Subject: Self-driving floor scrubber-dryer for large halls

We look after the hard floors of exhibition and media halls, and we want to build our own machine for the work: a battery-driven scrubber-dryer that finds its own way at night, keeps clear of people and stairs, returns to its charger and reports over 5G. We expect to build 300 a year. It should be a middle-priced machine.

It must scrub a path at least 450 mm wide, carry 70 litres of clean water and take back everything that one filling puts down. Please allow for 0.15 bar of suction. It should travel at 4 km/h, climb our 6% ramps with full water, and run four hours on a charge at the light-soil setting. Our technicians may only work on 24 V. Halls reach 30 °C, and everything near the floor gets splashed with detergent.

The goods lift is 1.4 m deep, with a clear door of 1.1 m. Staff must see over the machine, so keep it under 1.2 m high. Dry, it may weigh 220 kg at most. If it dies in the middle of a hall, one person must be able to push it away. Cleaners change the brush and other wearing parts themselves, without tools. Anyone must be able to stop it at once.

We are a small sheet-metal firm that assembles cleaning machines. We can't pay for steel injection moulds for large parts, and two fitters put each machine together with hand tools.

**Design reasoning**

**What the hall asks of the wheels**

I start with the mass. I allow 198 kg dry, so with 70 kg of water the machine weighs 268 kg. On a 6% ramp that pulls back with 268 x 9.81 x 0.06 = 158 N, and rolling resistance at 2% adds 53 N. With 250 mm wheels, two driven, each needs 211 x 0.125 / 2 = 13.2 N m. With the squeegee down, about 75 N of drag raises that to 17.9 N m. For 4 km/h they turn at 85 rpm. A 24 V, 250 W motor with a 30:1 planetary gearbox gives 21 N m continuously, 45 N m at its peak, and 100 rpm.

A single steered drive wheel would need a steering motor as well, so it saves none. Two driven wheels on one axle let the machine turn on the spot. I draw the body's tail as a half circle of 350 mm radius about that axle, so the body's rear never swings out. Two swivel castors stand 669 mm ahead. Each is rated at 150 kg, so the pair would hold even if all 268 kg came onto them.

The gearbox is bolted inside a 4 mm chassis rail, and a bearing housing outside it. I dish the wheel back over the housing, which leaves only 19.5 mm from the outer bearing to the middle of the tyre. If one wheel takes half the machine, doubled for a bump, 2,630 N x 19.5 mm = 51 N m bends the 25 mm C45 shaft to 33 MPa. The outer 6205 bearing sees about 4.7 kN. A sideways push of 660 N at the floor, with 1,315 N on the wheel, is worse: 108 N m, 70 MPa and 5.6 kN. The bearing's static rating is 7.8 kN.

Each motor has a spring-applied brake of 2 N m, or 60 N m at the wheel. One hand lever releases both through a Bowden cable, so the wheels of a dead machine can turn.

**Scrubbing and picking up**

Two small discs would be shorter, but they need two drives and leave a strip between them. I take one 510 mm disc, which just fits: its splash curtain passes less than 10 mm from the swivelling castors. Brush, motor and deck weigh about 25 kg, and that weight is the brush pressure. At a friction of 0.35 and a mean radius of 200 mm, the disc needs 245 x 0.35 x 0.2 = 17 N m. A 550 W gearmotor gives 22 N m at 200 rpm.

The deck hangs on four parallel links 200 mm long, so it stays level through its 80 mm lift. A self-locking 1,000 N actuator raises it against 245 N. Its lower pin runs in 44 mm slots. At work it stands mid-slot, and the deck floats 22 mm each way. The disc itself rocks 2.5 degrees on a ball nose. It hangs on three screws in keyholes, so it drops off after a 30 degree turn by hand.

Water spreads sideways in turns, so the squeegee has to be much wider than the brush. I make it a curved one of 973 mm, which leads the water to a suction spigot in the middle. It swings up to 30 degrees each way about a pivot well ahead of the blade, and follows the machine through a turn. A latch and two knobs free the straps that hold the blades, and the straps and blades button onto studs. Two more knobs hold the whole beam in open slots, so it pulls off if it snags. Each end roller turns on a sleeve under a knob of its own, and a clamping lever holds the support wheel's axle.

**Two tanks and a battery in one body**

The 38 kg battery belongs low and near the axle. If it slid out forwards, the electronics and the sensor mast would have to come off first. I lay the clean tank round it as a horseshoe and set the dirty tank on top, hinged on the right. It tips by 85 degrees and opens the battery bay. It must be drained first, since 57 litres is too much to tip.

Both tanks are rotomoulded HDPE: at 300 a year the moulds are affordable, and the horseshoe comes out in one piece. Welded sheet would put long seams under water and vacuum. Rotomoulding asks for round corners and a nearly even wall, and its sizes scatter by about 1%. The clean tank's feet therefore bolt through slots that point at the tank's middle. The farthest foot, 414 mm out, may wander 4.1 mm, and the slot allows 5.

The lower wall is 6 mm. The upper tank sees 0.15 bar, or 15 kN on each square metre, so it gets 8 mm and six 50 mm props between its floor and top. I put the highest wall stress at about 10 MPa, still to be tested. HDPE yields near 20, but it creeps under hours of load at 30 °C. How far the wall sags is to be worked out, and may call for more props.

The clean tank's float switch ends the run after about 54 litres. The dirty tank holds 57 litres up to its own switch, less 1.4 for the four props that stand in the water. At nominal size it takes back a whole filling with under 2 litres to spare.

**Frame and covers**

The frame is laser-cut S235, mostly 4 mm, with a 6 mm top plate and 8 mm where pivots or threads need length. It is welded and powder-coated, which suits the firm's own shop. The squeegee arm and beam are stainless, as they live in the dirty water. The top deck, front cover, front skirt and wheel covers are vacuum-formed ABS on cheap tools. The rear skirt is flat ABS sheet, bent hot.

**Keeping the electronics dry and cool**

Computer, drives, fuses and two circuit boards sit in one folded aluminium box behind the front cover. Its door is clear polycarbonate, because metal would block the 5G aerials. The contents give off about 80 W. A sealed box would get too warm round the computer in a 30 °C hall, so an 80 mm fan draws in room air through a washable filter. At 20 m3/h the air rises by 80 / 6.7 = 12 K, to 42 °C.

Most cables come up through slit foam at the bottom and are tied to three perforated bars. The dirty tank's harness crosses the hinge side in a loop. The suction hose is pulled off its elbow before the tank tips.

A lidar, three depth cameras and eight ultrasonic sensors watch the way ahead and the sides, and two sensors look for stairs. The stop button, bumper edge and stair sensors act through a safety relay that removes torque and closes the brakes.

**Building it with two fitters**

The chassis gets its links, wheels and castors first, then the front skirt and clean tank. Brush deck, squeegee arm, electronics box and dirty tank are each built on a bench and brought in whole. Clinch nuts, bearings and the tanks' welded fittings need machines, so they must be joined beforehand; hand tools do for the rest. Covers, squeegee, suction hose and drain hose come last. For service, the front cover comes off with three screws.

**Check against the brief**

- Scrubbed path: 510 mm against 450. Met.
- Clean water: 69.5 litres to the brim. Just missed, and only 54 of them are dosed. The rest lies under the float switch, which is the price of the low horseshoe. Its walls and float switch must rise by 15 mm, which adds 3.3 litres. How the covers, the sensor mast and the cables follow is to be worked out.
- Recovery of one filling: there is room for it at nominal size, by under 2 litres. The tanks' scatter of 1% in length is 3% in volume and can use that up. At worst 1.7 litres are missing, so I count it as missed. The dirty tank must be 10 mm deeper, which adds 3, and is to be redrawn together with the clean one. Then it is to be tested.
- Suction: the tank is laid out for 0.15 bar, with its creep still open. Drying is to be tested.
- Speed and ramp: met by calculation, 100 rpm against 85 and 21 N m against 13.2, or 17.9 with the squeegee down. The larger clean tank will add 3 kg, which makes it 13.3 and 18.0 N m. Grip on a wet ramp is to be tested.
- Four hours: 25.6 V x 150 Ah = 3.84 kWh. With a tenth kept for the way to the charger, that is 3.84 x 0.9 / 0.75 = 4.6 hours at the light setting's 750 W, an estimate to be measured. Met by calculation, until the pack has lost 13% of its capacity. A 120 Ah pack would be about 8 kg lighter, but would last only 3.7 hours in daily use. At full power, 56 A, it runs 150 x 0.9 / 56 = 2.4 hours.
- 24 V supply: met for the battery and the drives. The voltage on the lidar's powered Ethernet cable is to be checked. Normally it is 48 V, a miss, so the scanner named below must take 24 V.
- Lift and door: 973 mm wide, and at most about 1,260 mm long with the squeegee swung. A safety edge behind its support wheel adds about 50. Met. In a turn a blade tip reaches 505 mm from the centre line, still inside half the door.
- Height: 1,066 mm, or 1,091 with the deeper tanks. Met.
- Dry mass: 198 kg estimated against 220. The parts still to be added eat into those 22 kg, so it isn't shown until they are summed and the machine is weighed.
- Pushing by hand: to be tested. The brakes release, but two 30:1 gearboxes resist. If the power fails at work, it is missed, as the self-locking actuators leave brush and squeegee on the floor. A socket must let a hand-held 24 V pack lift both. How it feeds the actuators without feeding the rest of the machine is to be worked out.
- Wearing parts without tools: met, but for the splash curtain and the electronics' air filters. The filters sit behind the front cover, whose three screws must become fasteners turned by hand. With plain screws, only brush and blades would come off by hand. So each of the squeegee's rollers has a knob, and the support wheel's axle a clamping lever. That axle is clamped at a set height, so a line etched beside its slot shows where it belongs. The splash curtain's band has a thumb plate, on the left where a hand reaches it under the skirt, but the plate strikes the band: it needs 11 mm beside its screw to turn, and has 6. A toggle latch must take its place.
- Stopping: missed from the front, as the one stop button lies almost 0.9 m behind the bumper's face, out of reach. A second must go there, on the same relay. The brakes can give 2 x 60 / 0.125 = 960 N, or 3.6 m/s2. From 4 km/h that is 0.28 m with 0.1 s of delay. The drive wheels run on floor that the brush has just wetted, so this must be tested wet. At a grip of 0.2 on 80% of the weight it takes 0.50 m, and down a 6% ramp 0.74 m. Stair sensors that looked 450 mm ahead of the castors would see an edge too late. Mine look 820 mm ahead, with a range of 1.1 m, and the controller keeps the machine to half speed down ramps. Their beams meet the floor at only 24 degrees, to be tested on polished floors. The larger tanks, the safety scanner, the safety edge behind the squeegee, the socket for the hand-held pack, the splash curtain's latch, the cover's hand fasteners, the second stop button and the squeegee's closer swing stops aren't in the model yet, and all of them hold up its release. The brakes' 60 N m also exceed the gearmotors' peak of 45, which their maker must confirm.
- Heat and splashes: 42 °C round the computer by calculation. To be tested, also with a dirty filter. The wheel and brush motors, actuators, water valve and ultrasonic sensors sit in the splashes without a specified sealing class, which must be settled with their makers.
- Finding its way, avoiding people, docking and 5G: to be tested in a hall. For people it is missed so far: only the bumper acts on the safety relay, once it has hit them, so the lidar must become a dearer safety scanner on that relay. Its room behind the slot, its wiring and its stopping fields are to be worked out.
- Tooling: met, as no large part needs a steel injection mould.
- Price: not costed. The parts must be priced before release, and the buyer must be asked for a ceiling.

Some weak spots remain. Nothing looks behind, so the machine may reverse only off its charger. People may stand there, so the controller only lets it creep. It also needs a safety edge behind the squeegee, on a plug that parts when the beam pulls off. How the edge's cable follows the swing and the lift is to be worked out. The dirty tank has no clean-out port and is rinsed through the top hatch. With the squeegee fully lifted and swung to its stop, I expect only about 2 mm between it and a tyre. Play and the rubber stops' give can use that up, so the stops must be set closer.

design.py (build123d, millimetres) builds the pieces and their assembly, and ends with product, the parts list, where each made piece names the folder of its shop programs. Its other words: bodies: what moves as one, the first standing still; joins: how the copies of a body hold; joints: a tree, each at 0 in the pose drawn; stops: copies that meet at the end of a range; loops: pins that close a linkage; couples: gears, screws, belts and cables; rolls: how it runs on the floor; springs: their two ends; cables: drawn only; order: each copy with the way it comes from, and how far; show: about six seconds of the product at work; along: threaded on before the wire is fixed; slings: cloth or cord fast to two bodies; carries: the load of its use; yearly: how many are made in a year; spec: the ratings, loads, sizes and flows of such a product; drives: what moves each axis; tools: tool points with their payload; unit: two parts of one bought reducer or screw; harnesses: wires and cables with their ends, holds and runs, cut to length. Part 1 of 6:

FILE: design.py
import math
from functools import cache

from build123d import *


# x to the right, y forward, z up; the origin lies on the floor under the middle of the drive axle.
SIDES = (-1, 1)
X, Y, Z = Vector(1, 0, 0), Vector(0, 1, 0), Vector(0, 0, 1)
UP = (Align.CENTER, Align.CENTER, Align.MIN)
DOWN = (Align.CENTER, Align.CENTER, Align.MAX)
EDGE_BREAK, FINGER_HOLE = 0.3, 30  # on long sheet pieces that a hand meets, and in their openings over this size


def sin(degrees):
    return math.sin(math.radians(degrees))


def cos(degrees):
    return math.cos(math.radians(degrees))


def tan(degrees):
    return math.tan(math.radians(degrees))


def seat(at, axis=Z, across=None):
    """A place whose z runs along axis: out of the head, for a screw."""
    return Location(Plane(at, x_dir=across, z_dir=axis))


def raised(places, z):
    return [place * Pos(0, 0, z) for place in places]


def behind(places, depth):
    """The same axes seen from the far side of a wall, where a nut sits."""
    return [place * Pos(0, 0, -depth) * Rot(180, 0, 0) for place in places]


def each(places, pattern):
    return [place * spot for place in places for spot in pattern]


def ring(radius, count, start=0):
    return [Rot(0, 0, start + 360 * k / count) * Pos(radius, 0) for k in range(count)]


def grid(dx, dy):
    return [Pos(i * dx / 2, j * dy / 2) for i in SIDES for j in SIDES]


def pair(dx):
    return [Pos(s * dx / 2, 0) for s in SIDES]


def astride(gap, t):
    """Two plates, each drawn from x = 0 to t, on both sides of a gap."""
    return [Pos(-gap / 2 - t, 0), Pos(gap / 2, 0)]


def radial(centre_y, radius, bearing, z, lean=0):
    """A place on an upright round wall, facing out. Bearing 0 is straight behind, 90 to the right."""
    out = Vector(sin(bearing), -cos(bearing), 0)
    return seat(Vector(0, centre_y, z) + out * radius, out * cos(lean) + Z * sin(lean), Z.cross(out))


# Plan of the body: a half circle about the axle, two long side arcs, and a smaller round nose
SIDE_CENTRE, SIDE_SWEEP = 3500, 8
NOSE_Y = SIDE_CENTRE * tan(SIDE_SWEEP)
NOSE_LESS = SIDE_CENTRE / cos(SIDE_SWEEP) - SIDE_CENTRE
CORE_R = 100
BASE_Z, SEAM_Z, RIM_Z = 275, 600, 972
BASE_R, WAIST_R, SEAM_R = 350, 343, 337
BELLY_R, SHOULDER_R = 1100, 250  # the two arcs of the upper body's flank
SEAM_LEAN, SHOULDER_LEAN, RIM_LEAN = 1, 15, 52
TILT = 4  # the upper body and the top deck lean forward; their sizes hold in this frame
TOP = Pos(0, 0, SEAM_Z) * Rot(-TILT, 0, 0) * Pos(0, 0, -SEAM_Z)
BELLY_CENTRE = Vector(SEAM_R - BELLY_R * cos(SEAM_LEAN), SEAM_Z - BELLY_R * sin(SEAM_LEAN))


def belly(z):
    """Radius and lean of the upper body at a height."""
    lean = math.degrees(math.asin((z - BELLY_CENTRE.Y) / BELLY_R))
    return BELLY_CENTRE.X + BELLY_R * cos(lean), lean


def sideways(side, radius, y, z, lean=0):
    """A place on one of the long side arcs, facing out."""
    out = Vector(side * math.sqrt((SIDE_CENTRE + radius) ** 2 - y**2), y)
    return seat(out + Vector(-side * SIDE_CENTRE, 0, z), out.normalized() * cos(lean) + Z * sin(lean), Z.cross(out))


# Tanks
TANK_FRONT, WALL, VACUUM_WALL = 500, 6, 8  # the thicker wall is the recovery tank's
TANK_EDGE, INNER_EDGE, VACUUM_EDGE, GROOVE_EDGE, COVE = 8, 3.6, 2.6, 11, 10
BAY_R, BAY_DRAFT = 200, 1  # bay for the battery
TUNNEL_Y, ROOF_Z, ROOF_COVE = 170, 815, 8  # tunnel for the fan; its wall is flat behind the level switch's boss
EMPTY_Z, FULL_Z = 350, 790  # the switches that end the work: solution used up, and recovery tank full
PAD_X, PAD_Y, PAD_SIZE = 346, 220, (220, 90)  # hinge pad on the right flank
SCOOP_AT, SCOOP_R = (-378, -75, SEAM_Z + 4), 64  # finger scoop
RECESS_X, RECESS_Y, RECESS_Z = -102, -210, 814
GRIP_ROOM_Y, GRIP_ROOM_Z, SHELF_SLOPE = -226, 848, 6
SWAGE_R, SWAGE_DEEP, SWAGE = 30, 2.5, ((42, 824), (68, 803), (90, 742))  # line down each flank: bearing and height
DUCT_X, DUCT_W, DUCT_DEEP = 110, 76, 24  # cable way down the recovery tank's front
INSERT_L, INSERT_WALL, INSERT_THREAD, INSERT_END = 18, 3, 16, 5
INSERT_NECK, INSERT_LOCK = 5, 1  # polyethylene doesn't bond to brass: the wall closes round a neck and locks the insert in
BUILD_UP = 0.6  # the wall grows thicker on the hot brass


def bay_wall(side, y, z):
    return seat((side * (BAY_R / cos(BAY_DRAFT) + y * tan(BAY_DRAFT)), y, z), (-side * cos(BAY_DRAFT), sin(BAY_DRAFT), 0), Z)


# Hoses and what is on the tanks
CLIP_FOOT, CLIP_BASE, GROOVE_ROOM = 9, 4, 7
SUCTION_D, SUCTION_BORE, CUFF = 44, 38, 30
SUCTION_RUN = Pos(-238, -238, SEAM_Z) * Rot(-4.5, 0, 0)  # the hose's axis in its groove
DRAIN_END, DRAIN_START, DRAIN_D, DRAIN_BORE = Vector(160, -284), Vector(255, -180), 36, 30
DRAIN_LOW, DRAIN_RIBBED, DRAIN_CUFF_Z, DRAIN_TOP, DRAIN_BEND = 322, 460, 707, 804, 60
DRAIN_OUT = (DRAIN_START - DRAIN_END).normalized().cross(Z)
WIDE_CLIPS = [SUCTION_RUN * seat((0, SUCTION_D / 2 + CLIP_FOOT, z - SEAM_Z), -Y, X) for z in (523, 318)]
WIDE_CLIPS += [seat(DRAIN_END + Vector(0, SUCTION_D / 2 + CLIP_FOOT, 766), -Y, X)]
NARROW_CLIPS = [seat(at - DRAIN_OUT * (DRAIN_D / 2 + CLIP_FOOT) + Z * 445, DRAIN_OUT, Z.cross(DRAIN_OUT)) for at in (DRAIN_END, DRAIN_START)]
ELBOW = seat((-192, RECESS_Y, 774), -Y, X)
ELBOW_OUT, ELBOW_DROP = 40, 38
DRAIN_SPIGOT = seat(DRAIN_START + Z * SEAM_Z, -Z, X)
DRAIN_HOLE, DRAIN_WAY, AIR_HOLE = 32, 25, 40
FILLER = Pos(-146, -259, SEAM_Z)
FILLER_HOLE, FILLER_THREAD, FILLER_PITCH, CAP_D, CAP_H = 50, 60, 3, 76, 70
BOW_Y, BOW_Z, BOW_SPAN = 10, 676, 64
BOW = TOP * sideways(-1, belly(BOW_Z)[0], BOW_Y, BOW_Z, belly(BOW_Z)[1]) * Rot(0, 0, 90)
KNUCKLE, LEAF_T, LEAF_W, HINGE_L, LEAF_HOLES = 12, 3, 38, 70, (40, 24)
TANK_HINGES = [seat((PAD_X, PAD_Y + s * 60, SEAM_Z), X, Y) for s in SIDES]
STAY_SPAN, STAY_T, STAY_LOOP = 100, 2, 371
STAY = bay_wall(-1, 222, SEAM_Z)
SUMP_X, SUMP_Y, SUMP_HOLE = 278, 235, 64  # outlet and drain cock hang through the chassis plate, where a hand reaches them under the skirt
DRAIN_COCK = seat((-SUMP_X, SUMP_Y, BASE_Z), -Z, X)
BOSSES = [seat((SUMP_X, SUMP_Y, BASE_Z), -Z, X) * Rot(0, 0, 50), bay_wall(-1, 440, EMPTY_Z), bay_wall(1, 400, FULL_Z)]
BOSS_HOLE, BOSS_D, BOSS_L, BOSS_FLANGE, GASKET_T, GASKET_GAP = 26, 33, 30, 24, 2, 1.6
BOSS_FACES = raised(BOSSES, BOSS_FLANGE)
FITTING_D, FITTING_PITCH, FITTING_L = 16, 1.5, 30
OUTLET, FLOAT_SWITCH, LEVEL_SWITCH = raised(BOSS_FACES, GASKET_GAP)
FLOAT_GLAND, TAP_L, STRAINER_OUT = 17, 45, 65
HASP_T, HASP_W = 2, 20  # behind the suction hose
HASP_EYES = [SUCTION_RUN * seat((0, SUCTION_D / 2 + CLIP_FOOT, -44), -Y, X), seat((SUCTION_RUN.position.X, RECESS_Y, SEAM_Z + 32), -Y, X)]
PROP_D, PROP_PROUD = 50, 4
CEILING_Z = SEAM_Z + (RIM_Z - VACUUM_WALL - SEAM_Z) / cos(TILT)  # inside of the recovery tank's top, over the axle
REAR_PROPS, FRONT_PROPS = [[Pos(s * x, y, CEILING_Z - y * tan(TILT)) for x, y in row for s in SIDES] for row in (((80, -40), (70, 115)), ((142, 325),))]
PROP_HOLES = [seat((prop.position.X, prop.position.Y, z), -Z) for props, z in ((REAR_PROPS, SEAM_Z), (FRONT_PROPS, ROOF_Z)) for prop in props]

# Column and handlebar
COLUMN_W, COLUMN_H, COLUMN_T, COLUMN_LEAN = 178, 346, 2, 5.5
COLUMN = seat((0, -346, SEAM_Z + 4), Y * cos(COLUMN_LEAN) - Z * sin(COLUMN_LEAN), -X)  # z points into the body
BAR_AT, BAR_L, BAR_D, GRIP_D, GRIP_L = Vector(0, -292, 903), 474, 25, 31, 129  # handle tube 25 x 2
SADDLE_W, SADDLE_H, SADDLE_SPAN, SADDLE_EAR = 20, 78, 60, 10
SADDLE_RISE = GRIP_ROOM_Y - BAR_AT.Y
SADDLES = [seat((s * 100, GRIP_ROOM_Y, BAR_AT.Z), -Y, Z) for s in SIDES]

# Top deck, in the leaning frame
SKIN = 3  # wall of the formed covers
DECK_R, DECK_TOP_R, DECK_Z = 238, 222, RIM_Z + 23
CONSOLE = Pos(0, -84, 1015) * Rot(10, 0, 0)
CONSOLE_SIZE, SCREEN_SIZE, SCREEN_HOLE = (256, 204), (240, 188), (222, 170)
CONSOLE_BROW = (60, 240)  # its bowed front: rise of the two tangents, and radius
BEACON, STOP_BUTTON = [Pos(s * 171, -66, DECK_Z) for s in SIDES]
BEACON_D, BEACON_H, PANEL_HOLE = 70, 65, 22.3  # 22.3: panel hole for 22 mm controls, IEC 60947-5-1
BUFFER_H = 20
DECK_POSTS = [Pos(s * x, y, RIM_Z) for x, y in ((170, 70), (165, 420)) for s in SIDES]
HATCH = Pos(0, 285, RIM_Z)
HATCH_HOLE, COLLAR_D, COLLAR_BORE, COLLAR_H, LID_D, LID_T = 216, 228, 206, 19, 250, 6
LID_HINGE = Pos(0, 125, DECK_Z + LID_T)
LID_CATCH = Pos(0, 432, DECK_Z)
LID_POSTS = [Pos(place.position.X, place.position.Y, RIM_Z) for place in (*each([LID_HINGE * Pos(0, -LEAF_HOLES[1])], pair(LEAF_HOLES[0])), LID_CATCH)]  # hinge and catch pull on the tank
FAN = seat((70, 310, ROOF_Z), -Z, X)
FAN_POSTS, FAN_GASKET_T = ring(88, 3, 30), 25
BASKET = seat((-150, -50, 850), Y, X)  # over the tub, far behind the fan's intake
EXHAUST_SLANT, EXHAUST_L, MUFFLER_L, FUNNEL_NECK = 23, 440, 90, 10
EXHAUST_RUN = bay_wall(-1, 398, SEAM_Z) * Rot(0, 0, 90 - EXHAUST_SLANT)  # y runs down the hose, which blows at the floor behind the brush
EXHAUST_CLIPS = each([EXHAUST_RUN], [Pos(0, y) for y in (80, 300, -50)])
FUNNEL = EXHAUST_RUN * seat(Z * (SUCTION_D / 2 + CLIP_FOOT), -Y, X)

# Chassis
STEEL, THICK_STEEL = 4, 8
PLATE_Z, PLATE_R, PLATE_T = 267, 340, 6
UNDER_Z = PLATE_Z - PLATE_T
RAIL_X, RAIL_LOW, CROSS_REAR_Y = 232, 200, -56
TANK_FEET = [seat((s * x, y, BASE_Z), -Z, X) for x, y in ((130, -240), (280, 170), (262, 440)) for s in SIDES]
# The tank's size scatters by 1%: its bolts sit in slots that point at its middle, which take that up and keep it centred
TANK_MIDDLE_Y, TANK_SLOT, TANK_WASHER_T = 120, (18, 10), 3
TANK_SLOTS = [seat((x, y, 0), Z, (x, y - TANK_MIDDLE_Y, 0)) for x, y, _ in (foot.position for foot in TANK_FEET)]
# Each pad reaches from its bolt to under a wall of the tank: the outer wall at the rear, the bay's wall at the sides
TANK_PAD, TANK_PAD_OFFSET = (92, 40), 21
TANK_PADS = [seat((x, y, z), -Z, (x, y, 0) if y < 0 else (-x, 0, 0)) for x, y, z in (foot.position for foot in TANK_FEET)]
TAB_W, TAB_H, TAB_T, TAB_SCREW_Z = 24, 34, 6, 245
TABS = [radial(0, PLATE_R, s * bearing, TAB_SCREW_Z) for bearing in (56, 88) for s in SIDES]

# Skirts and light bar
SKIRT_R, SKIRT_T = math.hypot(PLATE_R + TAB_T, TAB_W / 2), 4
SKIRT_TOP, SKIRT_ARCH, SKIRT_LOW, SKIRT_JOINT = 274, 193, 72, 138
ARCH_BEARING = 75  # the rear arch's sides stand clear of the tyres, and of the squeegee when it is lifted and swung
LIGHT_Z, LIGHT_H, LIGHT_SWEEP, LENS_T = 215, 40, 34, 6
WINDOWS, WINDOW_H, WINDOW_SWEEP = 6, 12, 30
HUBCAP_D, HUBCAP_H = 190, 15
APRON_R, APRON_LOW, APRON_LEAN, APRON_OPENING = 351.5, 138, 4, 318  # the front skirt
APRON_TOP = PLATE_Z + SKIN
APRON_SCREWS = [Pos(sideways(s, 330, y, APRON_TOP).position) for y in (220, 380) for s in SIDES]


def apron(bearing, z):
    """A place on the nose of the front skirt; bearing 0 is straight ahead."""
    return radial(NOSE_Y, APRON_R - NOSE_LESS + (APRON_TOP - z) * tan(APRON_LEAN), 180 + bearing, z, APRON_LEAN)


def apron_side(side, y, z):
    return sideways(side, APRON_R + (APRON_TOP - z) * tan(APRON_LEAN), y, z, APRON_LEAN)


SONAR_Z, SONAR_D, SONAR_SIDE_Y = 215, 18, 330
SIDE_SONARS = [apron_side(s, SONAR_SIDE_Y, SONAR_Z) for s in SIDES]
SONARS = [SIDE_SONARS[1], *[apron(bearing, SONAR_Z) for bearing in (-75, -42, -16, 16, 42, 75)], SIDE_SONARS[0]]
CONTACTS = [apron(s * 6, 238) for s in SIDES]
CONTACT_PAD_T, LUG_SEAT, LUG_T = 4, SKIN + 4.1, 1.2  # the cable lug lies between two nuts
BUMPER_Z, BUMPER_SWEEP = 156, 86
BUMPER_LEAD = apron(28, BUMPER_Z)

# Drive wheels. Along each axle z starts at the rail's outer face
WHEEL_D, TYRE_W, TRACK, RIM_D = 250, 70, 580, 210
AXLES = [seat((s * (RAIL_X + STEEL), 0, WHEEL_D / 2), X * s, Z) for s in SIDES]
TYRE_Z = (TRACK - TYRE_W) / 2 - RAIL_X - STEEL
SHAFT_D, BEARING_D, BEARING_W, SPACER_D, SPACER_L = 25, 52, 15, 32, 10  # 6205
BEARING_Z = (2, 2 + BEARING_W + SPACER_L)
HUB_Z, HUB_END = BEARING_Z[1] + BEARING_W + SPACER_L, 80
PILOT_D, HOUSING_FLANGE, STUB_D, STUB_Z = 60, 10, 20, -36
DRIVE_BOLTS = ring(45, 4, 45)
WHEEL_KEY, DRIVE_KEY = (8, 7, 25, 4), (6, 6, 22, 3.5)  # DIN 6885 A: width, height, length, depth in the shaft
WHEEL_KEY_AT = seat((SHAFT_D / 2 - WHEEL_KEY[3], 0, 65), X, Z)
DRIVE_KEY_AT = seat((STUB_D / 2 - DRIVE_KEY[3], 0, -21), X, Z)
GEARBOX_Z, MOTOR_Z, BRAKE_Z, ENCODER_Z = -76, -166, -203, -223  # where each ends

# Brake release: one Bowden cable draws the levers of both brakes together, from a hand lever behind the light bar
BRAKE_PIVOT, BRAKE_ARM, BOWDEN_D = seat((43, 0, MOTOR_Z - 19), Y, X), 50, 5
RELEASE, RELEASE_ANGLE, RELEASE_ARM, RELEASE_FOOT = seat((85, -265, UNDER_Z), -Z, X), 30, 22, 3
RELEASE_EYE, RELEASE_SHEATH = [seat((-RELEASE_ARM, y, 16), Y) for y in (0, -36)]
RELEASE_SCREWS = each([Pos(-RELEASE_ARM, RELEASE_SHEATH.position.Y, RELEASE_FOOT)], pair(50))

# Castors
CASTOR_R, CASTOR_BEARING, CASTOR_H, CASTOR_D, CASTOR_TRAIL = 301, 54, 128, 100, 38
CASTORS = [Pos(0, NOSE_Y, CASTOR_H) * Rot(0, 0, -s * CASTOR_BEARING) * Pos(0, CASTOR_R) for s in SIDES]
CASTOR_FORKS = [Pos(place.position) for place in CASTORS]
CASTOR_BOLTS = grid(80, 60)
POST, POST_WALL, POST_BACK, POST_BRACED_Z = 50, 3, 32, 146
POSTS = [Pos((place * Pos(0, -POST_BACK, THICK_STEEL)).position) for place in CASTORS]  # square to the frame: a rail and the front crossmember butt on each
POST_X, POST_Y, _ = POSTS[1].position
CROSS_FRONT_Y = POST_Y + 8

# Pivots: a flanged bush 12 x 14 x 9 in 8 mm plate, on a shoulder screw 12 x 10
PIN_D, BUSH_D, SHOULDER, BUSH_GAP, PIN_HOLE = 12, 14, 10, 1.5, 10.5
EYE_D, FORK_GAP, LUG_PIN, FLOAT_SLOT = 10, 22, 56.5, 44  # actuator eyes

# Squeegee
BLADE_R, BLADE_Y, BLADE_SWEEP, BLADE_T = 720, -348, 42.5, 4
FRONT_R, FRONT_Y, FRONT_SWEEP, FRONT_T = 820, -300, 35, 3
BLADE_CENTRE, FRONT_CENTRE = BLADE_Y + BLADE_R, FRONT_Y + FRONT_R
BEAM_Z, BEAM_LOW, BEAM_WALL, BEAM_SPAN, STRAP_T = 45, 15, 5, 936, 1.5
BLADE_H, STUD_Z = BEAM_Z - STEEL - 0.5, 25
REAR_STUDS = [radial(BLADE_CENTRE, BLADE_R - BLADE_T, bearing, STUD_Z) for bearing in (-39, -21, 21, 39)]
FRONT_SQUEEZE = 0.4  # the clamps press the front strap so far into its blade
FRONT_STRAP_R = FRONT_R - FRONT_T - STRAP_T + FRONT_SQUEEZE
FRONT_STUDS = [radial(FRONT_CENTRE, FRONT_R, bearing, STUD_Z) * Rot(0, 180, 0) for bearing in (-32, -11, 11, 32)]
STUD_D, STUD_HEAD, REAR_STUD_L, FRONT_STUD_L, KEYHOLE = 6, 9, 7.5, 5, 9  # the blades button onto these, and the straps hook on by keyholes
STRAP_ENDS = [Pos(0, 0, STUD_Z) * Rot(0, turn, 0) * Pos(0, 0, -STUD_Z) for turn in (180, 0)]
STRAP_END_H, STRAP_END_SWEEP = 28, (36, BLADE_SWEEP - 2)
LATCH_BEARING, CLAMP_BEARING = 30, 23.4
LATCH = radial(BLADE_CENTRE, BLADE_R + STRAP_T, LATCH_BEARING + 3, 28)
CATCH = radial(BLADE_CENTRE, BLADE_R + STRAP_T, LATCH_BEARING - 1.5, 28)
CLAMP_T, CLAMP_REACH = 2, 15
STRAP_CLAMPS = [Pos(0, FRONT_CENTRE, BEAM_Z) * Rot(0, 0, s * CLAMP_BEARING) * Pos(0, -FRONT_R - CLAMP_REACH) for s in SIDES]
BEAM_STUDS = [Pos(s * 102, -315, BEAM_Z) for s in SIDES]
WELD_NUT_HOLE = 10.5  # for the collar of a DIN 929 M8 weld nut
PITCH_SCREWS = [Pos(s * 130, y, BEAM_Z + THICK_STEEL) for y in (-296, -324) for s in SIDES]  # they jack the beam's front or rear edge down to set the blades' pitch
SPIGOT = Pos(0, -322, BEAM_Z)  # for 38 mm suction hose, stretched by 5%
ROLLER_D, ROLLER_H, ROLLER_POST = 78, 18, 12
ROLLERS = [Pos(s * 433, -176, BEAM_Z + ROLLER_POST) for s in SIDES]
TAIL_Y, TAIL_Z, TAIL_D, TAIL_W = -376, 20.5, 36, 16  # the blades lay over by 2.5 until this wheel bears; they are drawn straight
TAIL_AXLE = seat((TAIL_W / 2 + 0.5 + STEEL, TAIL_Y, TAIL_Z), -X, Y)
TAIL_BORE, TAIL_SLOT = 10.2, (-1.5, 4.5)  # the axle is clamped in slots, for a lay-over of 1 to 7
LIFT_Y, LIFT_Z, LIFT_ANGLE = 58, 75, 8.5  # 60 mm at the blade
SWING_Y, SWING, GUIDE_R, BUFFER_R = LIFT_Y - 80, 30, 90, 115
ROLL, SWING_RING, SWING_BALL = 1.5, 22, 18  # on a spherical bearing GE12 the blades' tips rise and fall by 13
SWING_SEAT = SWING_RING - 0.03  # reamed for a press fit in aluminium
ARM_W, ARM_T, ARM_BEND, ARM_END, ARM_TOP, ARM_WING = 104, 4, 4, -168, 105, 92
ARM_Z = BEAM_Z + THICK_STEEL + BUSH_GAP
HANGER_X = ARM_W / 2 + BUSH_GAP
BUFFER_BEARING = SWING + math.degrees(math.asin((ARM_W / 2 + 10) / BUFFER_R))
SWING_STOPS = [Pos(s * BUFFER_R * sin(BUFFER_BEARING), SWING_Y - BUFFER_R * cos(BUFFER_BEARING), BEAM_Z + THICK_STEEL) for s in SIDES]
ARM_PIVOTS = [seat((s * ARM_W / 2, LIFT_Y, LIFT_Z), X * s, Y) for s in SIDES]
SWING_PIVOT, SWING_GUIDE = [seat((0, SWING_Y - r, ARM_Z), -Z, X) for r in (0, GUIDE_R)]
HOOK_HOLE, HOOK = 4, 10  # a spring's hook hole, and from there to its first coil
PRESS_SPRINGS = [(Vector(s * 190, CROSS_REAR_Y - STEEL, 62), Vector(s * (ARM_WING - 5), -150, ARM_TOP - ARM_T)) for s in SIDES]
CENTRING_SPRING = (Vector(0, ARM_END + 6, ARM_Z + ARM_T), Vector(0, -283, BEAM_Z + THICK_STEEL))
CENTRING_RISE = 7.5  # its hooks stand at the side of its coils, which pass over the arm's edge as the squeegee swings

# Brush deck
BRUSH_Y, BRUSH_D, BRUSH_TOP = 400, 510, 50
DISH_R, DISH_T, DISH_TOP, DISH_LOW, DISH_CORNER, DISH_HOLE = 262, 3, 78, 36, 18, 56
CURTAIN_R, CURTAIN_T = DISH_R - 0.5, 3  # its band squeezes it against the dish
LINK_L, LINK_Y, LINK_Z, DECK_LIFT = 200, 105, (166, 210), 80
LINK_SLOPE = math.degrees(math.asin(DECK_LIFT / 2 / LINK_L))
YOKE_X = HANGER_X + THICK_STEEL
HANGER_PIVOTS = [seat((s * YOKE_X, LINK_Y, z), X * s, Y * cos(LINK_SLOPE) - Z * sin(LINK_SLOPE)) for z in LINK_Z for s in SIDES]
YOKE_PIVOTS = each(HANGER_PIVOTS, [Pos(LINK_L, 0)])
BRUSH = Pos(0, BRUSH_Y, 0)
BRUSH_MOTOR_Z = DISH_TOP + STEEL
BRUSH_BOLTS, BRUSH_LUGS = ring(48, 4, 45), ring(46, 3)
BRUSH_HUB_TOP, BRUSH_SHAFT_END, HUB_FLANGE, BRUSH_PLATE = 76, 46, (47, 62), (32, 44)
GIMBAL_Z, GIMBAL_R, GIMBAL = 58, 32, 2.5  # the brush rocks by so many degrees on the hub's ball nose
BAYONET, BAYONET_SEAT = 30, 2  # lifted out of its seats and turned so far, it drops off the driving screws
BRUSH_KEY_AT = seat((STUB_D / 2 - DRIVE_KEY[3], 0, 61), X, Z)
NOZZLE = Pos(-102, BRUSH_Y + 20, DISH_TOP)

# Lift actuators: foot of the lugs, stroke, and how far out the rod is as the tool touches a level floor
DECK_JACK = (Pos(0, 275, BRUSH_MOTOR_Z), 125, 85)
SQUEEGEE_JACK = (Pos(0, -150, ARM_Z + ARM_T), 75, 35)
JACK_DEAD = 105  # pin to pin, less the stroke
JACKS = (DECK_JACK, SQUEEGEE_JACK)
JACK_FEET = [foot * Pos(0, 0, LUG_PIN) for foot, _, _ in JACKS]
JACK_HEADS = [foot * Pos(0, 0, LUG_PIN + JACK_DEAD + stroke + out) for foot, stroke, out in JACKS]

# Battery
BATTERY_SIZE, BATTERY_Y, TRAY_T = (360, 260, 270), 72, 2
BATTERY_PLAY, BATTERY_PAD_T, BATTERY_PAD_GAP = 1.5, 8, 5.5
TRAY, BATTERY_FRONT = Pos(0, BATTERY_Y, PLATE_Z), BATTERY_Y + BATTERY_SIZE[1] / 2
BATTERY_STRAPS = each([TRAY], pair(200))
STRAP_FEET = [Pos(0, s * (BATTERY_SIZE[1] / 2 + 20), TRAY_T) for s in SIDES]

# Front cover, electronics box and sensor mast
COVER_GAP, COVER_T = 3, 3.3
COVER_NOTCH, COVER_NOTCH_R = TOP * Pos(0, NOSE_Y, RIM_Z), 199  # lets the cover slide out from under the top deck
BOX_Y, BOX_W, BOX_DEEP, BOX_TOP, BOX_T = 515, 400, 115, 874, 2
FLOOR_Z, FLOOR_Y, FLOOR_DEEP, SEAL_T, SEAL_DEEP, SEAL_SQUEEZE = 337, BOX_Y + 29, 50, 8, 77.5, 2  # the box's floor, and the foam ahead of it through which the cables come up
DOOR_T, DOOR_GAP, DOOR_RIM, DOOR_GASKET_T, DOOR_Y = 2, 0.3, 17, 5, BOX_Y + BOX_DEEP + 3.4
DOOR_SCREWS = [seat((s * (BOX_W / 2 + DOOR_GAP + DOOR_T), BOX_Y + BOX_DEEP - 7.5, z), X * s, Z) for z in (390, 600, 800) for s in SIDES]
BOX_FEET = [Pos(s * (BOX_W / 2 + 16), BOX_Y + y, PLATE_Z + BOX_T) for y in (25, 90) for s in SIDES]
MAST_W, MAST_T, MAST_FOOT_Y, MAST_Y, MAST_KNEE_Z, CAMERA_DIP, COVER_POST_Z = 100, 3, 672, 771, 350, 30, 830
COVER_SCREW = TOP * radial(NOSE_Y, belly(COVER_POST_Z)[0] - NOSE_LESS, 180, COVER_POST_Z, belly(COVER_POST_Z)[1])
COVER_POST = COVER_SCREW * Pos(0, 0, -SKIN - BUFFER_H)
CAMERAS = [seat((0, MAST_FOOT_Y, MAST_KNEE_Z), Y * cos(CAMERA_DIP) - Z * sin(CAMERA_DIP), -X) * Pos(0, 170), seat((0, MAST_Y, 590), Y, -X), COVER_POST * Pos(0, 65)]
CAMERA_SIZE, CAMERA_SCREWS = (90, 25, 22), pair(45)
KEY_SWITCH = seat((0, MAST_Y, 660), Y, -X)
MAST_FEET = each([Pos(0, MAST_FOOT_Y - 24, PLATE_Z + MAST_T)], pair(70))
MAST_WASHER_T = 3
MAST_HEAD = each([Pos(0, BOX_Y + 60, BOX_TOP + MAST_WASHER_T + MAST_T)], pair(70))
COVER_FLARE, BRACKET_T, BRACKET_BACK, BRACKET_GAP = 3.7, 3, 17, 0.3
COVER_FACES = [Plane(TOP * radial(NOSE_Y, SEAM_R - NOSE_LESS + 262 * tan(COVER_FLARE), 180 + s * 70, SEAM_Z - 262, COVER_FLARE)) for s in SIDES]
COVER_LEAN, BRACKET_RISE = math.degrees(math.asin(COVER_FACES[0].z_dir.Z)), COVER_FACES[0].origin.Z - APRON_TOP
COVER_FEET = [seat(foot.origin, foot.z_dir, Z.cross(foot.z_dir)) for foot in COVER_FACES]
BRACKET_FOOT = Pos(0, 0, -SKIN) * Rot(COVER_LEAN, 0, 0) * Pos(0, SKIN * sin(COVER_LEAN) - BRACKET_RISE, -BRACKET_BACK) * Rot(-90, 0, 0)
BRACKETS = each(COVER_FEET, [BRACKET_FOOT])
LIDAR = Pos(0, 738, PLATE_Z)
LIDAR_SCREWS, LIDAR_SLOT = pair(44), (440, 36, 326)
# The drop sensors look out through the lidar's slot, at the floor 820 ahead of the castors and 120 outside them;
# from 4 km/h down a wet ramp the machine stops in 740, with 0.1 s for the brakes to close
DROP_D, DROP_DIP, DROP_SPLAY, DROP_KNEE, DROP_FACE = 12, 24, 15, 63, 32
DROP_BRACKETS = [Pos(s * 164, 692, PLATE_Z) * Rot(0, 0, -s * DROP_SPLAY) for s in SIDES]
DROP_SEAT = seat(Z * DROP_KNEE, Y * cos(DROP_DIP) - Z * sin(DROP_DIP), -X) * Pos(0, 18, -BRACKET_T) * Rot(180, 0, 0)
DROP_FEET = each([Pos(0, -17, BRACKET_T)], pair(22))
DROP_SENSORS = each(DROP_BRACKETS, [DROP_SEAT])
PUMP = seat((110, 580, UNDER_Z), -Z, -X)  # it hangs under the chassis plate, with all the plumbing
PUMP_SCREWS = pair(76)


def panel(x, z):
    """A place on the back wall of the electronics box."""
    return seat((x, BOX_Y + BOX_T, z), Y, -X)


# Units in the box: place, and width, height and depth of the body; each has an ear above and below
UNITS = {
    "Main fuse": (panel(160, 455), (36, 80, 22)),
    "Earth bar": (panel(105, 455), (26, 80, 36)),
    "Contactor": (panel(150, 575), (60, 60, 55)),
    "Traction driver": (panel(-20, 465), (180, 100, 40)),
    "Safety relay": (panel(60, 588), (70, 60, 45)),
    "Converter": (panel(135, 822), (90, 60, 32)),
    "Modem": (panel(30, 822), (80, 60, 25)),
    "Computer": (panel(-105, 807), (160, 90, 50)),
}
EAR, EAR_T = 8, 3
CLINCH_NUTS = {4: (7.9, 2, 5.4), 6: (11, 4, 8.7)}  # outside, height, hole
BOARD_SIZE, BOARD_T, BOARD_HOLES, BOARD_LIFT = (160, 110), 1.6, [Pos(x, y) for x in (-75, 0, 75) for y in (-50, 50)], 8
BOARD_STUDS = ((-64, -37), (-14, -42))  # plus and minus on the power board
FUSE_X, FUSE_Y, FUSE_PEG = -53.6, (38, 7), 2.4  # the holders of the brush's and the fan's fuse; the fan's has a peg
SPREADER, SPREADER_SIZE, GAP_PAD_T = Pos(-12, 15, -BOARD_LIFT), (30, 60, 6), 2.5  # leads the heat of the brush's and the fan's stage to the box's wall
BOARD_LINK = "GND BRUSH_ON FAN_ON DECK_UP DECK_DOWN SQUEEGEE_UP SQUEEGEE_DOWN PUMP_ON VALVE_ON BRUSH_AMPS DECK_POS SQUEEGEE_POS"
POWER_BOARD, CONTROL_BOARD = raised([panel(105, 715), panel(-105, 650)], BOARD_LIFT)
LACING_T, LACING_W, LACING_PITCH, LACING_EAR, LACING_Y, LACING_Z = 2, 16, 12, 14, BOX_Y + 78, (365, 635, 735)

# Cooling: a fan draws room air through the front cover's lower grille, a duct and a filter, and blows it at the traction driver;
# it leaves past the computer, by a second filter and the upper grille
VENT_Y, INLET_Z = BOX_Y + 53, 480
VENTS = [seat((-BOX_W / 2, VENT_Y, z), -X, -Y) for z in (INLET_Z, UNITS["Computer"][0].position.Z)]
VENT_SIZE, VENT_HOLE, VENT_HOLES = 80, 76, grid(71.5, 71.5)  # frame, opening and holes of the standard 80 mm fan
BOX_FAN, BOX_FAN_T = behind(VENTS, BOX_T)[0], 25
FILTER_SCREWS = raised(each(VENTS, VENT_HOLES), EAR_T)
INLET_SCREWS, OUTLET_SCREWS = FILTER_SCREWS[:4], FILTER_SCREWS[4:]
AIR_DUCT_L, AIR_DUCT_WALL, AIR_DUCT_MITRE, AIR_DUCT_BEVEL = 91, 10, 16, -3
GRILLE_HOLE, GRILLE_PITCH, GRILLE_DEPTH = 12, 16, 40
GRILLES = [vent * Pos(0, 0, out) for vent, out in zip(VENTS, (110, 80))]
GRILLE_HOLES = each(GRILLES, [Pos(0, 0), *ring(GRILLE_PITCH, 6), *ring(2 * GRILLE_PITCH, 12, 15)])

# Where each harness comes in: its bridge on the lowest lacing bar, the bundle's size, and the side of the bar
ENTRIES = {"Light": (-14, 4, 1), "Sonars": (-11, 4, 1), "CAN": (-9, 4, 1), "Left drive": (-6, 11, 1), "Vision": (-4, 9, 1), "Water": (-3, 6, -1),
           "Cleaning": (-2, 13, 1), "Lidar": (0, 6, 1), "Right drive": (3, 11, 1), "Drop": (6, 6, 1), "Brush": (8, 11, 1), "Battery": (11, 18, -1)}


def laced(level, bridge, bundle, side=1):
    return Vector(bridge * LACING_PITCH, LACING_Y - LACING_T / 2 + side * (LACING_T + bundle + 1) / 2, LACING_Z[level])


def ears(unit):
    return [Pos(0, s * (UNITS[unit][1][1] / 2 + EAR), EAR_T) for s in SIDES]


UNIT_SCREWS = [UNITS[unit][0] * ear for unit in UNITS for ear in ears(unit)]

# Grommets and cable tie mounts; the cable runs along a mount's x
TIE_H, GROMMET_HOLE = 7, 32
GROMMETS = [Pos(s * 108, 685, PLATE_Z) for s in SIDES] + [Pos(-36, 588, PLATE_Z), panel(-10, 558), seat((0, MAST_FOOT_Y, PLATE_Z + 30), Y)]
PLATE_TIES = {
    **{name: seat((x, y, UNDER_Z), -Z, heading) for name, x, y, heading in (
        ("left drive", -130, 205, Y), ("right drive", 160, 205, Y), ("actuator rear", -72, 15, Y), ("actuator front", -106, 196, Y), ("water", 208, 450, Y),
        ("light rear", -160, -170, Y), ("light side", -222, 72, Y), ("light front", -216, 300, Y), ("charging under", 75, 755, (cos(40), -sin(40), 0)), ("sonars", -135, 735, (-cos(30), -sin(30), 0)), ("sonars side", -270, 530, Y))},
    "charging over": seat((170, 550, PLATE_Z), Z, -Y),
    "drop": seat((10, 624, PLATE_Z), Z, X),
}
LOWER_TIES = {"lower": bay_wall(1, 390, 540) * Rot(0, 0, 90)}
UPPER_TIES = {"top": TOP * seat((135, 130, RIM_Z), Z, Y), "top front": TOP * seat((135, 370, RIM_Z), Z, Y), "duct": seat((DUCT_X, TANK_FRONT - DUCT_DEEP, 870), Y, -Z),
              "tunnel": bay_wall(1, 460, 730) * Rot(0, 0, 180), "upper": bay_wall(1, 390, 660) * Rot(0, 0, -90)}
MAST_TIES = {"mast upper": seat((-32, MAST_Y - MAST_T, 640), -Y, -Z), "mast lower": CAMERAS[0] * seat((32, -115, -MAST_T), -Z, -Y)}
TIES = {**PLATE_TIES, **LOWER_TIES, **UPPER_TIES, **MAST_TIES}


def outline(*points, plane=Plane.XZ):
    """A closed outline; a corner given as (u, v, radius) is rounded."""
    with BuildSketch(plane) as sketch:
        with BuildLine():
            Polyline(*[p[:2] for p in points], close=True)
        make_face()
        for u, v, *radius in points:
            if radius:
                fillet(sketch.vertices().sort_by_distance((u, v, 0))[0], radius[0])
    return sketch.sketch.face()


def holes(places, d, depth, above=0):
    """Drills the part that is being built, down each place's z."""
    with Locations(*raised(places, above)):
        Cylinder(d / 2, depth + above, align=DOWN, mode=Mode.SUBTRACT)


def ridges(part):
    """The sharp outside edges of a moulding."""
    sides = {}
    for face in part.faces():
        for edge in face.edges():
            sides.setdefault(edge, []).append(face.normal_at(edge @ 0.5))
    creases = [(edge, *normals) for edge, normals in sides.items() if len(normals) == 2 and normals[0].get_angle(normals[1]) > 33]
    return [edge for edge, a, b in creases if not part.solid().is_inside(edge @ 0.5 + (a - b).normalized() * 0.3)]


def flank(inset, top, foot=None):
    """Half section of the upper body; with foot it runs on down to that (radius, z)."""
    shoulder_centre = BELLY_CENTRE + Vector(cos(SHOULDER_LEAN), sin(SHOULDER_LEAN)) * (BELLY_R - SHOULDER_R)
    start = SEAM_LEAN if foot else -2
    with BuildSketch(Plane.XZ) as section:
        with BuildLine():
            side = CenterArc(BELLY_CENTRE, BELLY_R - inset, start, SHOULDER_LEAN - start)
            shoulder = CenterArc(shoulder_centre, SHOULDER_R - inset, SHOULDER_LEAN, RIM_LEAN - SHOULDER_LEAN)
            below = [(CORE_R, foot[1]), (foot[0] - inset, foot[1])] if foot else [(CORE_R, (side @ 0).Y)]
            Polyline(shoulder @ 1, (CORE_R, (shoulder @ 1).Y), *below, side @ 0)
        make_face()
        Rectangle(4 * SEAM_R, 2 * top, mode=Mode.INTERSECT)
    return section.sketch.face()


def taper(low, high):
    """Half section of a body with straight flanks, between two (radius, z)."""
    return outline((CORE_R, low[1]), low, high, (CORE_R, high[1]))


def hull(section):
    """A half section carried round the body's plan."""
    right, left, box = Axis(-X * SIDE_CENTRE, Z), Axis(X * SIDE_CENTRE, -Z), section.bounding_box()
    with BuildPart() as body:
        revolve(section, Axis((0, 0, 0), -Z), 180)
        revolve(section, right, SIDE_SWEEP)
        revolve(section.rotate(right, SIDE_SWEEP), Axis(Y * NOSE_Y, Z), 180 - 2 * SIDE_SWEEP)
        revolve(section.rotate(Axis.Z, 180), left, SIDE_SWEEP)
        with Locations((0, NOSE_Y / 2, box.min.Z)):
            Box(2.2 * CORE_R, NOSE_Y + 2.2 * CORE_R, box.size.Z, align=UP)
    return body.part


def bay(inset, top):
    """The room inside the horseshoe of the tanks, open to the front."""
    with BuildPart() as room:
        with BuildSketch():
            with BuildLine():
                back = CenterArc((0, 0), BAY_R + inset, 180 + BAY_DRAFT, 180 - 2 * BAY_DRAFT)
                walls = [PolarLine(back @ end, 2 * TANK_FRONT, 90 - s * BAY_DRAFT) for end, s in enumerate(SIDES)]
                Line(walls[0] @ 1, walls[1] @ 1)
            make_face()
        extrude(amount=top + inset)
        fillet(room.edges().group_by(Axis.Z)[-1], 2 * COVE + inset)
    return room.part


def tunnel(inset):
    """The room for the fan under the recovery tank's front; its sides run on from the bay's."""
    half = [(bay_wall(1, y, 0).position.X + inset, y, *rest) for y, *rest in ((TUNNEL_Y - inset, 3 * COVE + inset), (2 * TANK_FRONT,))]
    with BuildPart() as room:
        extrude(outline(*half, *[(-x, *rest) for x, *rest in half[::-1]], plane=Plane.XY), ROOF_Z + inset, dir=Z)
        fillet(room.edges().group_by(Axis.Z)[-1], ROOF_COVE + inset)
    return room.part


def hinge_pad(inset):
    with BuildPart() as pad:
        for depth in (0, 50):
            with BuildSketch(Plane.YZ.offset(PAD_X - inset - depth)):
                grow = 2 * depth - inset / 4
                with Locations((PAD_Y, SEAM_Z)):
                    RectangleRounded(PAD_SIZE[0] + 2 * grow, PAD_SIZE[1] + 2 * grow, 2 * COVE + grow)
        loft(ruled=True)
    return pad.part


def drain_groove(inset):
    """The U in which the drain hose is stowed; its outer wall flares, so that the tank keeps its width there."""
    half, low = DRAIN_D / 2 + GROOVE_ROOM + inset, DRAIN_LOW - DRAIN_D / 2 - GROOVE_ROOM - inset
    with BuildPart() as groove:
        for y, flare in ((-100, -18), (-360, 90)):
            left, right = DRAIN_END.X - half - 4, DRAIN_START.X + half + flare + inset / 12
            add(outline((left, RIM_Z), (left, low, 52 + inset), (right, low, 52 + inset), (right, RIM_Z), plane=Plane.XZ.offset(-y)))
        loft(ruled=True)
        with BuildSketch(Plane.XZ):
            with Locations(((DRAIN_END.X + DRAIN_START.X) / 2, RIM_Z)):
                RectangleRounded(DRAIN_START.X - DRAIN_END.X - 2 * half, 2 * (RIM_Z - DRAIN_LOW - half - 4), 22 - inset)
        extrude(amount=2 * BASE_R, mode=Mode.SUBTRACT)
        floor = Plane(DRAIN_END, z_dir=DRAIN_OUT).offset(-DRAIN_D / 2 - CLIP_FOOT - inset)
        split(bisect_by=floor)
        fillet([e for e in groove.faces().filter_by(floor)[0].edges() if e.center().Z < RIM_Z - 1], COVE / 2 + inset)
    return groove.part


def pocket(left, right, floor, low, high, radius, inset):
    """A round-cornered recess that opens to the rear."""
    with BuildPart() as recess:
        with Locations((left - inset, floor + inset, low - inset)):
            Box(right - left + 2 * inset, BASE_R, high - low + 2 * inset, align=(Align.MIN, Align.MAX, Align.MIN))
        fillet(recess.edges(), radius + inset)
    return recess.part


@cache
def solution_body(inset=0):
    """The solution tank's outside, or with inset its inside: about 70 litres, of which the 54 above the float switch are dosed."""
    half = SUCTION_D / 2 + GROOVE_ROOM
    with BuildPart() as body:
        add(hull(taper((BASE_R - inset, BASE_Z + inset), (WAIST_R - inset, SEAM_Z + 1))))
        add(hinge_pad(inset))
        split(bisect_by=Plane.XY.offset(SEAM_Z - inset), keep=Keep.BOTTOM)
        split(bisect_by=Plane.XZ.offset(inset - TANK_FRONT))
        add(bay(inset, ROOF_Z), mode=Mode.SUBTRACT)
        add(SUCTION_RUN * pocket(-BASE_R, half, SUCTION_D / 2 + CLIP_FOOT, -SEAM_Z, SEAM_Z, 2 * COVE, inset), mode=Mode.SUBTRACT)
        add(drain_groove(inset), mode=Mode.SUBTRACT)
        scoop = outline((0, -SCOOP_R - inset), (SCOOP_R + inset, -SCOOP_R - inset, SCOOP_R + inset - 2), (SCOOP_R + inset, BASE_R), (0, BASE_R), plane=Plane(SCOOP_AT, -X, Z))
        revolve(scoop, Axis(SCOOP_AT, Y), mode=Mode.SUBTRACT)
        fillet([e for e in ridges(body.part) if e.center().X > 0 > e.center().Y and BASE_Z + COVE < e.center().Z < SEAM_Z - COVE], GROOVE_EDGE - 0.92 * inset)
        fillet(ridges(body.part), INNER_EDGE if inset else TANK_EDGE)
    return body.part


@cache
def recovery_body(inset=0):
    """The recovery tank's outside, or with inset its inside: an open tub of 57 litres up to the level switch, which at nominal size takes all that is dosed, and air above."""
    half = SUCTION_D / 2 + GROOVE_ROOM
    with BuildPart() as body:
        add(TOP * hull(flank(inset, RIM_Z - inset)))
        add(hinge_pad(inset))
        split(bisect_by=Plane.XY.offset(SEAM_Z + inset))
        split(bisect_by=Plane.XZ.offset(inset - TANK_FRONT))
        add(tunnel(inset), mode=Mode.SUBTRACT)
        add(pocket(-2 * BASE_R, RECESS_X, RECESS_Y, 0, RECESS_Z, COVE, inset), mode=Mode.SUBTRACT)
        add(pocket(DRAIN_END.X - half, 2 * BASE_R, DRAIN_END.Y + SUCTION_D / 2 + CLIP_FOOT, 0, DRAIN_TOP + 18, COVE, inset), mode=Mode.SUBTRACT)
        y, z = GRIP_ROOM_Y + inset, GRIP_ROOM_Z - inset * tan(45 - SHELF_SLOPE / 2)
        room = outline((y, z, 16 + inset), (y, 2 * RIM_Z), (y - BASE_R, 2 * RIM_Z), (y - BASE_R, z - BASE_R * tan(SHELF_SLOPE)), plane=Plane.YZ)
        extrude(room, BASE_R, both=True, mode=Mode.SUBTRACT)
        add(Pos(DUCT_X, TANK_FRONT) * Rot(0, 0, 180) * pocket(-DUCT_W / 2, DUCT_W / 2, DUCT_DEEP, SEAM_Z, 2 * RIM_Z, COVE, inset), mode=Mode.SUBTRACT)
        fillet(ridges(body.part), VACUUM_EDGE if inset else TANK_EDGE)
        for s in SIDES:
            line = Edge.make_three_point_arc(*[(TOP * radial(0, belly(z)[0], s * bearing, z, belly(z)[1]) * Pos(0, 0, SWAGE_R - sunk)).position
                                               for (bearing, z), sunk in zip(SWAGE, (-0.3, SWAGE_DEEP, -0.3))])
            sweep(Face(Wire.make_circle(SWAGE_R + inset, Plane(line @ 0, line @ 0 - line.arc_center, line % 0))), line, mode=Mode.SUBTRACT)
    return body.part


def console_plan(grow, plane):
    (w, h), (rise, radius) = CONSOLE_SIZE, CONSOLE_BROW
    slant = math.degrees(math.atan2(rise, w / 2))
    half = [(w / 2 + grow, -h / 2 - grow, 20 + grow), (w / 2 + grow, h / 2 + grow * tan(45 - slant / 2), 20 + grow)]
    return outline(*half, (0, h / 2 + rise + grow / cos(slant), radius + grow), *[(-x, *rest) for x, *rest in half[::-1]], plane=plane)

@cache
def deck_body(inset=0):
    """The top deck's outside, or with inset the tool that it is formed on."""
    slope = (DECK_R - DECK_TOP_R) / (DECK_Z - RIM_Z)
    side = inset * math.hypot(1, slope)
    with BuildPart() as console:
        for depth, grow in ((inset, -0.75 * inset), (56, 15 - inset)):
            add(console_plan(grow, Plane(CONSOLE).offset(-depth)))
        loft(ruled=True)
        fillet(console.faces().sort_by(Axis.Z)[-1].edges(), 8 - inset)
    foot, corner, blend = Vector(DECK_R + 10 * slope - side, RIM_Z - 10), Vector(DECK_TOP_R - side + inset * slope, DECK_Z - inset), 6.5 - inset / 2
    with BuildSketch(Plane.XZ) as section:
        with BuildLine():
            edge = Bezier(corner + (foot - corner).normalized() * blend, corner, corner - X * blend)
            Polyline(edge @ 1, (CORE_R, corner.Y), (CORE_R, foot.Y), foot, edge @ 0)
        make_face()
    with BuildPart() as body:
        add(hull(section.sketch.face()))
        add(console.part)
        split(bisect_by=Plane.XY.offset(RIM_Z - 8))
    return body.part


def strip(points, t, r, plane=Plane.XZ):
    """The section of a folded strip: one face follows the points, and the metal lies to their left."""
    points = [Vector(p) for p in points]
    normals = [Z.cross(b - a).normalized() for a, b in zip(points, points[1:])]
    near, far = [], []
    for p, a, b in zip(points, normals[:1] + normals, normals + normals[-1:]):
        q, turn = p + (a + b) * (t / (1 + a.dot(b))), round(a.cross(b).Z, 6)
        near.append((p.X, p.Y, r + t * (turn > 0)) if turn else (p.X, p.Y))
        far.append((q.X, q.Y, r + t * (turn < 0)) if turn else (q.X, q.Y))
    return outline(*near, *far[::-1], plane=plane)


def flange(edge, width, length, t, r, angle=90):
    """Folds a flange on the sheet that is being built. The edge's x runs along the bend, its y off the sheet, which lies above its z = 0."""
    edge = Plane(edge)
    axis = Axis(edge.from_local_coords((0, 0, t + r if angle > 0 else -r)), edge.x_dir * math.copysign(1, angle))
    end = outline((-width / 2, 0), (width / 2, 0), (width / 2, t), (-width / 2, t), plane=Plane(edge.origin, edge.x_dir, -edge.y_dir))
    revolve(end, axis, abs(angle))
    extrude(end.rotate(axis, abs(angle)), length, dir=edge.y_dir.rotate(Axis((0, 0, 0), axis.direction), abs(angle)))


def deburred(sheet, t, relief=0):
    """A piece of sheet with its outline and its large openings broken on both sides, except in the reliefs between its flanges, which are so wide."""
    with BuildPart() as piece:
        add(sheet)
        skins = [face for face in piece.faces() if 2 * face.area / sum(edge.length for edge in face.edges()) > 1.1 * t]
        borders = [edge for face in skins for wire in face.wires() if wire.length > FINGER_HOLE * math.pi for edge in wire.edges() if edge.length > 1.1 * relief]
        chamfer([edge for edge in piece.edges() if borders.count(edge) == 1], EDGE_BREAK)
    return piece.part


def band(centre_y, radius, t, low, high, start, end, mode=Mode.ADD):
    """An upright strip rolled to radius (inside), from one bearing to another."""
    plane = Plane((0, centre_y, 0), (sin(start), -cos(start), 0), (-cos(start), -sin(start), 0))
    revolve(outline((radius, low), (radius + t, low), (radius + t, high), (radius, high), plane=plane), Axis(Y * centre_y, Z), end - start, mode=mode)


def sleeve(bore, d, low, high, edge=0.5):
    """Half section of a ring with broken edges."""
    a, b = bore / 2, d / 2
    return outline((a + edge, low), (b - edge, low), (b, low + edge), (b, high - edge), (b - edge, high), (a + edge, high), (a, high - edge), (a, low + edge))


def leaf_holes(side):
    return [Pos(s * LEAF_HOLES[0] / 2, side * LEAF_HOLES[1]) for s in SIDES]


STAY_EYES = each([STAY], pair(STAY_SPAN))
BOW_FEET = each([BOW], pair(BOW_SPAN))
SADDLE_FEET = each(SADDLES, pair(SADDLE_SPAN))
LOWER_INSERTS = WIDE_CLIPS[:2] + NARROW_CLIPS + each(TANK_HINGES, leaf_holes(-1)) + STAY_EYES[:1] + list(LOWER_TIES.values()) + HASP_EYES[:1] + EXHAUST_CLIPS[:2]
UPPER_INSERTS = WIDE_CLIPS[2:] + each(TANK_HINGES, leaf_holes(1)) + STAY_EYES[1:] + BOW_FEET + each([TOP], DECK_POSTS + LID_POSTS) + each([FAN], FAN_POSTS) + list(UPPER_TIES.values()) + HASP_EYES[1:] + EXHAUST_CLIPS[2:]
SOLUTION_INSERTS, RECOVERY_INSERTS = {8: TANK_FEET, 6: LOWER_INSERTS}, {8: SADDLE_FEET, 6: UPPER_INSERTS}  # by thread
# Place, foot radius and height of the webs by which bosses run into a neighbouring wall
LOWER_WEBS = [(seat((PAD_X - WALL + 1, hole.position.Y, SEAM_Z - WALL - 3), -X), 10, 1.6) for hole in each(TANK_HINGES, leaf_holes(-1))]
UPPER_WEBS = [(seat((s * 107.5, GRIP_ROOM_Y + VACUUM_WALL - 1, 944), Y), 15.5, 6) for s in SIDES]
UPPER_WEBS += [(seat((PAD_X - VACUUM_WALL + 1, hole.position.Y, SEAM_Z + VACUUM_WALL + 1), -X), 13, 3.4) for hole in each(TANK_HINGES, leaf_holes(1))]


# ---------------------------------------------------------------- Tanks and covers


def insert_body(d):
    r = d / 2 + INSERT_WALL
    neck = r - INSERT_LOCK
    with BuildPart() as body:  # the knurl that keeps it from turning isn't drawn
        revolve(outline((0, 0), (neck, 0), (neck, INSERT_LOCK - INSERT_NECK), (r, -INSERT_NECK), (r, -INSERT_L, INSERT_END), (0, -INSERT_L)))
    return body.part


def moulding(body, wall, inserts, webs):
    """A tank as it leaves the mould. The inserts are bolted into the mould, and the wall closes over each as a boss."""
    outside, inside, cover = body(), body(wall), wall + BUILD_UP
    with BuildPart() as hollow:
        add(inside)
        for d, places in inserts.items():
            r, deep = d / 2 + INSERT_WALL + cover, -INSERT_L - cover
            boss = revolve(outline((0, -2), (r - 1, -2), (r + 0.3, -wall), (r, -2 - wall), (r, deep, cover + INSERT_END), (0, deep)), mode=Mode.PRIVATE)
            add([place * boss for place in places], mode=Mode.SUBTRACT)
        for place, foot, height in webs:
            with Locations(place):
                Cone(foot, 4, height, align=UP, mode=Mode.SUBTRACT)
    with BuildPart() as tank:
        add(outside)
        add([place * insert_body(d) for d, places in inserts.items() for place in places], mode=Mode.SUBTRACT)
        add(hollow.part, mode=Mode.SUBTRACT)
    return tank.part


def solution_moulding():
    return moulding(solution_body, WALL, SOLUTION_INSERTS, LOWER_WEBS)


def recovery_moulding():
    return moulding(recovery_body, VACUUM_WALL, RECOVERY_INSERTS, UPPER_WEBS)


def make_solution_tank():
    with BuildPart() as tank:
        add(solution_moulding())
        holes([FILLER], FILLER_HOLE, 2 * WALL)
        holes(BOSSES[:2] + [DRAIN_COCK], BOSS_HOLE, 2 * WALL)
    return tank.part


def make_recovery_tank():
    deep = 1.5 * VACUUM_WALL
    with BuildPart() as tank:
        add(recovery_moulding())
        holes([TOP * HATCH], HATCH_HOLE, deep, 1)
        holes([ELBOW, FAN], AIR_HOLE, deep)
        holes([DRAIN_SPIGOT], DRAIN_HOLE, deep)
        holes(BOSSES[2:], BOSS_HOLE, deep, 1)
        holes(PROP_HOLES, PROP_D, deep)
    return tank.part


def make_top_deck():
    with BuildPart() as deck:
        add(deck_body())
        add(deck_body(SKIN), mode=Mode.SUBTRACT)
        split(bisect_by=Plane.XY.offset(RIM_Z + 0.5))
        extrude(deck_openings(), 2 * RIM_Z, mode=Mode.SUBTRACT)
        holes(raised(DECK_POSTS + LID_POSTS, BUFFER_H + SKIN), 6.6, 2 * SKIN)
    return deck.part
